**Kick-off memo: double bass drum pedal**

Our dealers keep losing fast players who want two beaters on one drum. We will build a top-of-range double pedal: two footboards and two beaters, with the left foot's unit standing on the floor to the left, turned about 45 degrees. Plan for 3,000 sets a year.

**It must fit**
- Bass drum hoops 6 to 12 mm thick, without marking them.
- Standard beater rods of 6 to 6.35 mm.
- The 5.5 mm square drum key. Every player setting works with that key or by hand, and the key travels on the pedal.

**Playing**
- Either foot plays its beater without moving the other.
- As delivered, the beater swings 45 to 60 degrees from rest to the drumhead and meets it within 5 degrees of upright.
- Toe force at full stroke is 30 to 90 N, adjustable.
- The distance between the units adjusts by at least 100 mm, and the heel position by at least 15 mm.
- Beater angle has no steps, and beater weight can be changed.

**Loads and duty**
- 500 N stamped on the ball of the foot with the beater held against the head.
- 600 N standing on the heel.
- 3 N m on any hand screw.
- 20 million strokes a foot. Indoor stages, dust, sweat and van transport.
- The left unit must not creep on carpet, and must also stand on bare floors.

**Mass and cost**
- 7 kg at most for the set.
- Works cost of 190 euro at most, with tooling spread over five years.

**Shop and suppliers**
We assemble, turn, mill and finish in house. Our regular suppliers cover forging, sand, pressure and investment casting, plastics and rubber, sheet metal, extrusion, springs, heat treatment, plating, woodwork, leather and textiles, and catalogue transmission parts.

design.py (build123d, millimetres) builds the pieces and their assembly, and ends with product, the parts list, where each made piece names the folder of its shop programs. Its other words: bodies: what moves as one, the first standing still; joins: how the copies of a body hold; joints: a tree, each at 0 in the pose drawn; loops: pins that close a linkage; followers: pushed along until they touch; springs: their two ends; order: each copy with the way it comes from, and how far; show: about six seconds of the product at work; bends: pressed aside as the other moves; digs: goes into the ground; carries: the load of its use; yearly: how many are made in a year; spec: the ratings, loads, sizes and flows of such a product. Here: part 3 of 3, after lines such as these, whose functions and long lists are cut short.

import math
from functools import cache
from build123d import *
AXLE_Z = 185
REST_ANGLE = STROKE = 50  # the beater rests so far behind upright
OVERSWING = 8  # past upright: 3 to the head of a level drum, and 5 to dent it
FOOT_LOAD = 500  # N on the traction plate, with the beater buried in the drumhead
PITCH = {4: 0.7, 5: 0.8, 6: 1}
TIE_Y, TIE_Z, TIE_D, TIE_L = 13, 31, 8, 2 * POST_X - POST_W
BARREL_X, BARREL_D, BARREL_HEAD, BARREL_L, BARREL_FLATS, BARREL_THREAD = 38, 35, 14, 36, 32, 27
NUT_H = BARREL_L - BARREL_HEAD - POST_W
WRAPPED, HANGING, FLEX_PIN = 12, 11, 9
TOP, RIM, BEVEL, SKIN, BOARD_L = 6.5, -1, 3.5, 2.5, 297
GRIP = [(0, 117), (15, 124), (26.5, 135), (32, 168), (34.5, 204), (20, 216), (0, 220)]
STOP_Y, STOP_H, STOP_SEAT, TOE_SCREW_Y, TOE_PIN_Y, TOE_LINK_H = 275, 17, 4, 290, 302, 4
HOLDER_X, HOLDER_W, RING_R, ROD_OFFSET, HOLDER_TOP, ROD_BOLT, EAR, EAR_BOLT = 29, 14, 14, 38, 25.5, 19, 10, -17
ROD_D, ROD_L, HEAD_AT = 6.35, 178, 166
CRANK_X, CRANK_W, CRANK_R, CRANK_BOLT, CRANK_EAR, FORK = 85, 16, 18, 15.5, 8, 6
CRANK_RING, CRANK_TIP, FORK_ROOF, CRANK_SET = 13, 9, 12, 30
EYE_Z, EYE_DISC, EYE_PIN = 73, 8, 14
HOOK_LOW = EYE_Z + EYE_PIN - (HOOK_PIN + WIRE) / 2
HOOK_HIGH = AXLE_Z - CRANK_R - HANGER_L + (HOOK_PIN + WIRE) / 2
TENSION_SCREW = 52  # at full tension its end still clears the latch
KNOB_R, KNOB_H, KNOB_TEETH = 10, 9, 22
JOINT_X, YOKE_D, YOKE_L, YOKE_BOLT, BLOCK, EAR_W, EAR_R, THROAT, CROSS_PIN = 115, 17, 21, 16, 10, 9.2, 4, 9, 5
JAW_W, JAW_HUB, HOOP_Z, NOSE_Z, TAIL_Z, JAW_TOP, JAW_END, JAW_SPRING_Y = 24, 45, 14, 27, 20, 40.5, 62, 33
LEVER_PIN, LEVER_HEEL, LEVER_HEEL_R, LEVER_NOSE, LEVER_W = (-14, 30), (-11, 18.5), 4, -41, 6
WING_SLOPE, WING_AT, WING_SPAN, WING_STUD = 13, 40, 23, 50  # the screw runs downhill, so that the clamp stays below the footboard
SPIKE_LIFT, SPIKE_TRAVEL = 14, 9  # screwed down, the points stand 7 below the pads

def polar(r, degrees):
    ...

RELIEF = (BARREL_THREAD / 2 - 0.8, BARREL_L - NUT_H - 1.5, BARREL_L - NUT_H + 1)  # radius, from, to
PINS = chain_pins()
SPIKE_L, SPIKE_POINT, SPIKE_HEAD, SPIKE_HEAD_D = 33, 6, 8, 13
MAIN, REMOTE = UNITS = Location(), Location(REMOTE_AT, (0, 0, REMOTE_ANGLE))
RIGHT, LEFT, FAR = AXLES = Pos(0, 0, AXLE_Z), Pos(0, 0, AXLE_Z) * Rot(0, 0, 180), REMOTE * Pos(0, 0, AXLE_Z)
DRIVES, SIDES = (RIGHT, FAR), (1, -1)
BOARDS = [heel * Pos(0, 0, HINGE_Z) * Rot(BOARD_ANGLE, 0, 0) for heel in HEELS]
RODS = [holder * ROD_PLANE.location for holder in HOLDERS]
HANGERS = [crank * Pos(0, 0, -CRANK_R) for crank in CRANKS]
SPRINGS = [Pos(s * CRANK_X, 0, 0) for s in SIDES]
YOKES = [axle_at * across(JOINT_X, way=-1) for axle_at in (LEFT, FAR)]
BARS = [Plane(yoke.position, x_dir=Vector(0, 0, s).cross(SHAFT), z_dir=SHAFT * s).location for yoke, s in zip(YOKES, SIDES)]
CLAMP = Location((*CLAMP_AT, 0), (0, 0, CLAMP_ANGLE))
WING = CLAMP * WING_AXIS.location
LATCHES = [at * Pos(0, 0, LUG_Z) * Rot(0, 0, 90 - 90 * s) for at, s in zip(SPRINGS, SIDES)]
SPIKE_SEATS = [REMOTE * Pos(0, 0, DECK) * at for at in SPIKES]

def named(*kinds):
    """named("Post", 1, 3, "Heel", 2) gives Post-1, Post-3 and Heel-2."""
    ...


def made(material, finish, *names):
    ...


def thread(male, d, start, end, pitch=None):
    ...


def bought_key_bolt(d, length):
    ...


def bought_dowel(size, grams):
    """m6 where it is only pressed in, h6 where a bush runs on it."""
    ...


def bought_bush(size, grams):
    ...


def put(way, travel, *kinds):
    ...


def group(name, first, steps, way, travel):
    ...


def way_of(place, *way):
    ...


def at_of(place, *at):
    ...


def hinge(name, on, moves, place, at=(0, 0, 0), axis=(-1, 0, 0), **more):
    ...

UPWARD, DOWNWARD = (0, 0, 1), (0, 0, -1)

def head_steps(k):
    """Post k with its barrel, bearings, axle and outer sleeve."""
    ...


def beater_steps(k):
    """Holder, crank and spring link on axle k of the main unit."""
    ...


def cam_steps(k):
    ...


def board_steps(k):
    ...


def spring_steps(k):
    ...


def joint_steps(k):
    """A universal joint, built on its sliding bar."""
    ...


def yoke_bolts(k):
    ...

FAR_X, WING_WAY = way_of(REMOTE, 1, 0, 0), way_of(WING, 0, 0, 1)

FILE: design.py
ORDER = [
    {"put": ["Base-1"]}, put(UPWARD, 10, "Lower jaw", 1), put(UPWARD, 10, "Jaw spring", 1, "Jaw pad", 1, 2),
    *group("clamp block", ("Clamp block", 1), [put(UPWARD, 30, "Clamp cam", 1), put(way_of(CLAMP, 0, 1, 0), 20, "Pivot pin", 3),
                                               *group("wing screw", ("Wing", 1), [put(-WING_WAY, 20, "Wing stud", 1)], WING_WAY, 25)], UPWARD, 10),
    put(DOWNWARD, 15, "Clamp screw", 1, 2, 3, 4), *group("upper jaw", ("Upper jaw", 1), [put(DOWNWARD, 10, "Jaw pad", 3)], UPWARD, 30), put((1, 0, 0), 110, "Cross rod", 1),
    *group("right post", ("Post", 1), [*head_steps(1), *beater_steps(1), *cam_steps(1)], UPWARD, 40),
    *group("left post", ("Post", 2), [*head_steps(2), *beater_steps(2)], (-1, 0, 0), 40), put(DOWNWARD, 20, "Foot screw", 1, 2, 3, 4),
    *[step for k, s in enumerate(SIDES, 1) for step in (put((s, 0, 0), 10, "Spring lug", k), put((s, 0, 0), 35, "Rod screw", k, "Lug screw", k))],
    *board_steps(1), *spring_steps(1), *spring_steps(2),
    *group("link shaft", ("Link tube", 1), [step for k in (1, 2) for step in group(f"joint {k}", ("Sliding bar", k), joint_steps(k), way_of(BARS[k - 1], 0, 0, -1), 100)]
           + [put(UPWARD, 12, "Tube bolt", 1, 2, 3, 4)], (-1, 0, 0), 15), *yoke_bolts(1),
    *group("remote", ("Base", 2), [
        *group("spike plate", ("Spike plate", 1), [put(way_of(SPIKE_SEATS[0], 0, 0, -1), 5, "Spike nut", 1, 2), put(UPWARD, 5, "Plate nut", 1, 2)], UPWARD, 10),
        *group("clip", ("Key clip", 1), [put(way_of(REMOTE, 0, 1, 0), 12, "Clip nut", 1)], UPWARD, 10), put(DOWNWARD, 15, "Plate screw", 1, 2, 3),
        put(way_of(SPIKE_SEATS[0], 0, 0, 1), 10, "Spike spring", 1, 2), put(way_of(SPIKE_SEATS[0], 0, 0, 1), 35, "Spike", 1, 2),
        *group("remote post", ("Post", 3), [*head_steps(3), *cam_steps(2)], UPWARD, 10), put(UPWARD, 10, "Support", 1), put(DOWNWARD, 20, "Foot screw", 5, 6, 7, 8),
        put(UPWARD, 20, "Cross rod", 2), *[put(s * FAR_X, 35, kind, n) for k, s in enumerate(SIDES, 1) for kind, n in (("Rod cap", k), ("Rod screw", k + 2))],
        *group("key", ("Key socket", 1), [put(way_of(REMOTE, 0, -1, 0), 12, "Key handle", 1)], UPWARD, 15), *board_steps(2)], -FAR_X, 15), *yoke_bolts(2)]

STEEL, CASTING, ALLOY, NYLON = "free-cutting steel 11SMnPb30", "aluminium A380", "aluminium 6061-T6", "PA6-GF30"
PIECES = {
    **made("structural steel S355", "black paint", "Base"), **made("structural steel S355", "zinc steel", "Clamp cam"),
    **made("steel DC01", "black paint", "Spike plate"), **made("rubber", "black rubber", "Heel pad", "Front pad", "Jaw pad", "Damper"),
    **made(CASTING, "#a39f9d paint", "Post", "Support", "Spring lug", "Cam hub", "Crank", "Beater holder", "Toe stop", "Lower jaw", "Clamp block"), **made(CASTING, "chrome", "Upper jaw", "Wing"),
    **made(CASTING, "aluminium", "Footboard", "Heel"), **made(ALLOY, "#b81824 anodised aluminium", "Barrel", "Ring nut"), **made("aluminium 6063-T6", "aluminium", "Link tube"),
    **made("zinc", "chrome", "Chain anchor", "Stop collar", "Spring link", "Spring eye", "Tension nut"), **made("zinc", "black paint", "Lock nut"),
    **made(STEEL, "nickel", "Cross rod", "Rod cap", "Yoke", "Sliding bar", "Cross block", "Spike"), **made(STEEL, "chrome", "Crank sleeve", "Holder sleeve", "Key handle"),
    **made("alloy steel 42CrMo4", "nickel", "Long axle", "Short axle", "Toe link"), **made("alloy steel 42CrMo4", "chrome", "Beater rod", "Key socket"), **made("steel C45", "blackened steel", "Cross pin"),
    **made("cold-heading steel C10C", "nickel", "Heel nut"), **made("bolt steel 23MnB4", "nickel", "Hinge pin"),
    **made(NYLON, "#4a4542 plastic", "Cam segment"), **made(NYLON, "black plastic", "Beater head"), **made("ABS", "#93948f plastic", "Traction plate"),
    **made("acetal (POM)", "#a01418 plastic", "Key clip"), **made("felt", "#e6e0cc felt", "Flat felt", "Round felt"),
    **made("spring steel", "zinc steel", "Return spring", "Jaw spring", "Spike spring"), **made("stainless spring steel 301", "stainless steel", "Latch"),
    # Screws that the player doesn't turn go in with thread locker; those that touch plastic have a nylon patch instead
    **{name: {"bought": size, "finish": "zinc steel"} for name, size in {
        "Foot screw": "ISO10642 M5x16", "Lug screw": "ISO10642 M5x16", "Rod screw": "ISO10642 M5x30", "Clamp screw": "ISO10642 M5x10", "Traction screw": "ISO10642 M4x10",
        "Toe stop screw": "ISO4762 M4x12", "Toe link screw": "ISO7380 M4x12"}.items()},
    **{name: {"bought": size} for name, size in {
        "Plate screw": "ISO10642 M5x10", "Crank sleeve screw": "ISO4026 M4x5", "Holder sleeve screw": "ISO4026 M4x4", "Plate nut": "CLINCH M5",
        "Hub screw": "ISO4026 M5x6", "Hinge screw": "ISO4026 M4x5", "Clip nut": "ISO4032 M5", "Spike nut": "CLINCH M6",
        "Tension screw": f"ROD M6x{TENSION_SCREW}", "Wing stud": f"ROD M6x{WING_STUD}", "Axle bearing outer": "BEARING 6900",
        "Axle bearing inner": "BEARING 6900", "Hinge bearing outer": "BEARING 686", "Hinge bearing inner": "BEARING 686"}.items()},
    **{name: bought_key_bolt(*size) for name, size in {
        "Anchor bolt": (6, 16), "Holder bolt": (6, 20), "Crank bolt": (6, 16), "Rod bolt": (6, 10), "Yoke bolt": (5, 10), "Tube bolt": (6, 10),
        "Heel screw": (5, 10), "Collar screw": (6, 10), "Beater weight": (6, 10)}.items()},
    "Pivot pin": bought_dowel("4 h6", 1.58), "Hook pin": bought_dowel("3 m6", 0.89), "Cross dowel": bought_dowel("3 h6", 0.89),
    "Head pin": {"bought": "slotted spring pin ISO 8752 2 x 16, heavy duty", "material": "spring steel", "finish": "blackened steel", "grams": 0.25},
    **{name: {"bought": "roller chain 04C-2, duplex, 23 pitches, a connecting link at each end", "material": "steel", "finish": "blackened steel", "grams": grams}
       for name, grams in (("Chain wrap", 16), ("Chain run", 25))},
    "Cam screw": {"bought": "slotted cheese head screw ISO 1207 M4 x 18", "material": "mild steel", "finish": "nickel", "grams": 2.3, "threads": [thread(True, 4, 0, -18)]},
    "Link bush": bought_bush("4 x 5.5 x 4", 0.34), "Yoke bush": bought_bush("3 x 4.5 x 3", 0.2), "Bar bush": bought_bush("4 x 5.5 x 3", 0.26)}
PIECES["Latch"]["flexible"] = True
PIECES["Barrel"]["threads"] = [thread(True, BARREL_THREAD, RELIEF[2], BARREL_L, 1)]
PIECES["Ring nut"]["threads"] = [thread(False, BARREL_THREAD, 0, NUT_H, 1)]
PIECES["Tension nut"]["threads"] = [thread(False, 6, 0, KNOB_H)]

PIECES["Spike"]["threads"] = [thread(True, 6, -3, SPIKE_POINT - SPIKE_L)]


def cam_set(k):
    return named("Long axle", k, "Cam hub", k, "Hub screw", k, "Cam segment", k, "Cam screw", k, "Chain anchor", k, "Anchor bolt", k, "Chain wrap", k)


def journal_set(k):
    return named("Axle bearing inner", 2 * k - 1, 2 * k, "Crank sleeve", k, "Crank sleeve screw", k)


def beater_bodies(k, side):
    return {f"{side} holder": named("Beater holder", k, "Holder bolt", k, "Rod bolt", k), f"{side} crank": named("Crank", k, "Crank bolt", k, "Pivot pin", k),
            f"{side} link": named("Spring link", k, "Link bush", k, "Hook pin", k), f"{side} latch": named("Latch", k),
            f"{side} rod": named("Beater rod", k, "Stop collar", k, "Collar screw", k, "Beater head", k, "Damper", k, "Head pin", k, "Beater weight", *range(4 * k - 3, 4 * k + 1), "Flat felt", k, "Round felt", k)}


def beater_joints(k, side):
    return [  # The drumhead ends the stroke; on release the beater also swings back past its rest, with the chain slack
        hinge(f"{side} beater", "frame", f"{side} axle", RIGHT, range=[0, STROKE + OVERSWING]),
        hinge(f"{side} beater angle", f"{side} axle", f"{side} holder", RIGHT, range=[-80, 175], holds_by=named("Beater holder", k, "Holder sleeve", k)),
        # Slackened, the crank turns all round on its sleeve; this is the range that a player uses
        hinge(f"{side} crank angle", f"{side} axle", f"{side} crank", RIGHT, range=[-CRANK_SET, CRANK_SET], holds_by=named("Crank", k, "Crank sleeve", k)),
        # With its collar slackened, the rod also goes 35 lower
        {**hinge(f"{side} beater height", f"{side} holder", f"{side} rod", RODS[k - 1], axis=UPWARD, range={"slide": [0, HOLDER_TOP + ROD_L - HEAD_AT + 1], "turn": [0, 180]},
                 holds_by=named("Rod bolt", k, "Beater rod", k), comes_out=True), "type": "turn-slide"},
        # It is the spring that keeps the link in line
        hinge(f"{side} link", f"{side} crank", f"{side} link", HANGERS[k - 1], range=[-120, 102], holds_by="load"),
        # Its ends spring into two holes of the lug; swung outward, it frees the toothed nut
        hinge(f"{side} latch", "frame", f"{side} latch", LATCHES[k - 1], axis=(0, -1, 0), range=[0, 173], holds_by=named("Latch", k, "Tension nut", k))]


def yoke_set(k):
    return named("Yoke", k, "Yoke bolt", 2 * k - 1, 2 * k, "Yoke bush", 2 * k - 1, 2 * k)


def board_set(k):
    return named("Footboard", k, "Traction plate", k, "Traction screw", 3 * k - 2, 3 * k - 1, 3 * k, "Toe stop", k, "Toe stop screw", k, "Toe link", k, "Toe link screw", k,
                 "Hinge pin", 2 * k - 1, 2 * k, "Hinge screw", 2 * k - 1, 2 * k, "Hinge bearing inner", 2 * k - 1, 2 * k)


def joins(how, first, second, pairs):
    """Joins copy k of first to copy n of second, for each (k, n)."""
    return [[f"{first}-{k}", f"{second}-{n}", how] for k, n in pairs]


CRANK_PIN = polar(CRANK_R, STROKE)
LINK_SWING = -STROKE - math.degrees(math.atan2(CRANK_PIN.Y, AXLE_Z - CRANK_PIN.X - EYE_Z - EYE_PIN))  # at the end of the stroke
PAIR, TWO_EACH = [(1, 1), (2, 2)], [(1, 1), (1, 2), (2, 3), (2, 4)]
product = {
    "name": "Double bass drum pedal", "yearly": 3000, "pieces": PIECES,
    # Three more settings are drawn as they are clamped: each heel 10 fore or aft, each spring from 4 slacker to 18 tighter, the shaft up to 130 longer
    "bodies": {"frame": ["Base-1"], "right axle": cam_set(1) + journal_set(1) + named("Holder sleeve", 1, "Holder sleeve screw", 1),
               "left axle": journal_set(2) + yoke_set(1) + named("Short axle", 1, "Holder sleeve", 2, "Holder sleeve screw", 2), **beater_bodies(1, "right"), **beater_bodies(2, "left"),
               "remote axle": cam_set(2) + journal_set(3) + yoke_set(2), "right board": board_set(1), "left board": board_set(2),
               "right chain": ["Chain run-1"], "left chain": ["Chain run-2"], "near cross": named("Cross block", 1, "Cross pin", 1, "Cross dowel", 1),
               "far cross": named("Cross block", 2, "Cross pin", 2, "Cross dowel", 2), "shaft": named("Link tube", 1, "Sliding bar", 1, 2, "Bar bush", 1, 2, 3, 4, "Tube bolt", 1, 2, 3, 4),
               "wing screw": named("Wing", 1, "Wing stud", 1), "clamp cam": ["Clamp cam-1"], "jaw": ["Upper jaw-1", "Jaw pad-3"], "spike 1": ["Spike-1"], "spike 2": ["Spike-2"]},
    "joins": [
        *joins("glue", "Base", "Heel pad", PAIR), *joins("glue", "Base", "Front pad", PAIR), *joins("glue", "Beater head", "Flat felt", PAIR), *joins("glue", "Beater head", "Round felt", PAIR),
        *joins("glue", "Beater head", "Damper", PAIR), *joins("glue", "Beater rod", "Damper", PAIR), *joins("glue", "Lower jaw", "Jaw pad", TWO_EACH[:2]), ["Upper jaw-1", "Jaw pad-3", "glue"],
        *joins("glue", "Spring eye", "Tension screw", PAIR), ["Wing-1", "Wing stud-1", "glue"],  # screwed in with thread locker
        *joins("press", "Barrel", "Axle bearing outer", [((n + 1) // 2, n) for n in range(1, 7)]), *joins("press", "Heel", "Hinge bearing outer", TWO_EACH),
        *joins("press", "Sliding bar", "Bar bush", TWO_EACH), *joins("press", "Yoke", "Yoke bush", TWO_EACH), *joins("press", "Cross block", "Cross dowel", PAIR),
        *joins("press", "Beater rod", "Head pin", PAIR), *joins("press", "Crank", "Pivot pin", PAIR),
        *joins("press", "Spring link", "Link bush", PAIR), *joins("press", "Spring link", "Hook pin", PAIR), *joins("press", "Spring eye", "Hook pin", [(1, 3), (2, 4)]),
        ["Clamp block-1", "Pivot pin-3", "press"], ["Key socket-1", "Key handle-1", "press"], ["Key clip-1", "Key handle-1", "snap"],
        *[["Spike plate-1", nut, "press"] for nut in named("Spike nut", 1, 2, "Plate nut", 1, 2)]],  # self-clinching: the sheet flows into an undercut of the shank
    "joints": [
        *beater_joints(1, "right"), *beater_joints(2, "left"),
        # These follow the beaters through the chains and the shaft; they carry no range, but none turns all round
        hinge("remote cam", "frame", "remote axle", FAR),
        *[hinge(f"{side} board", "frame", f"{side} board", board) for side, board in zip(("right", "left"), BOARDS)],
        *[hinge(f"{side} chain", on, f"{side} chain", a, (0, PINS[FLEX_PIN].X, PINS[FLEX_PIN].Y)) for side, on, a in zip(("right", "left"), ("right axle", "remote axle"), DRIVES)],
        hinge("near cross", "left axle", "near cross", BARS[0], axis=(0, 1, 0)), hinge("shaft", "near cross", "shaft", BARS[0]), hinge("far cross", "shaft", "far cross", BARS[1]),
        # Wing screw and spikes: their working ranges; turned the other way they come out
        {**hinge("wing screw", "frame", "wing screw", WING, axis=DOWNWARD, range=[0, 1080]), "type": "screw", "pitch": PITCH[6]},
        *[{**hinge(f"spike {k}", "frame", f"spike {k}", at, axis=DOWNWARD, range=[0, 360 * SPIKE_TRAVEL / PITCH[6]], holds_by=named("Spike spring", k, "Spike", k)), "type": "screw", "pitch": PITCH[6]}
          for k, at in enumerate(SPIKE_SEATS, 1)],
        hinge("clamp cam", "frame", "clamp cam", CLAMP, (LEVER_PIN[0], 0, LEVER_PIN[1]), (0, 1, 0), range=[0, 20]), hinge("jaw", "frame", "jaw", MAIN, (0, TIE_Y, TIE_Z), range=[0, 13])],
    "loops": [*[{"between": [f"{side} chain", f"{side} board"], "at": at_of(b, 0, TOE_PIN_Y, TOP), "axis": way_of(b, 1, 0, 0)} for side, b in zip(("right", "left"), BOARDS)],
              *[{"between": ["far cross", "remote axle"], "at": at_of(YOKES[1], 0, s * (BLOCK / 2 + 1.5), 0), "axis": UPWARD} for s in SIDES]],
    "followers": [{"joint": "clamp cam", "between": ["Clamp cam-1", "Wing stud-1"], "toward": -1}, {"joint": "jaw", "between": ["Upper jaw-1", "Clamp cam-1"], "toward": -1}],
    "springs": [*[{"copy": f"Return spring-{k}", "from": ["frame", at_of(s, 0, 0, HOOK_LOW)], "to": [f"{side} link", at_of(s, 0, 0, HOOK_HIGH)]}
                  for k, side, s in zip((1, 2), ("right", "left"), SPRINGS)],
                *[{"copy": f"Spike spring-{k}", "from": ["frame", at.position], "to": [f"spike {k}", at_of(at, 0, 0, SPIKE_LIFT)]} for k, at in enumerate(SPIKE_SEATS, 1)],
                {"copy": "Jaw spring-1", "from": ["frame", (0, JAW_SPRING_Y, HOOP_Z)], "to": ["jaw", (0, JAW_SPRING_Y, NOSE_Z)]}],
    "bends": [named("Latch", k, "Tension nut", k) for k in (1, 2)],
    "order": ORDER,
    "show": [{"move": {"right beater": right * STROKE, "right link": right * LINK_SWING, "left beater": left * STROKE, "left link": left * LINK_SWING}, "seconds": 0.6}
             for right, left in [(1, 0), (0, 1)] * 4 + [(0, 0)]],
    "digs": named("Spike", 1, 2),
    "carries": [{"on": named("Heel", 1, 2), "newtons": 600}],
    "spec": {"grams": 6000,
             "loads": [*[{"on": f"Traction plate-{k}", "newtons": FOOT_LOAD, "way": DOWNWARD, "at": at_of(b, 0, GRIP[3][1], TOP)} for k, b in enumerate(BOARDS, 1)],
                       {"joint": "wing screw", "newton_metres": 3}]}}
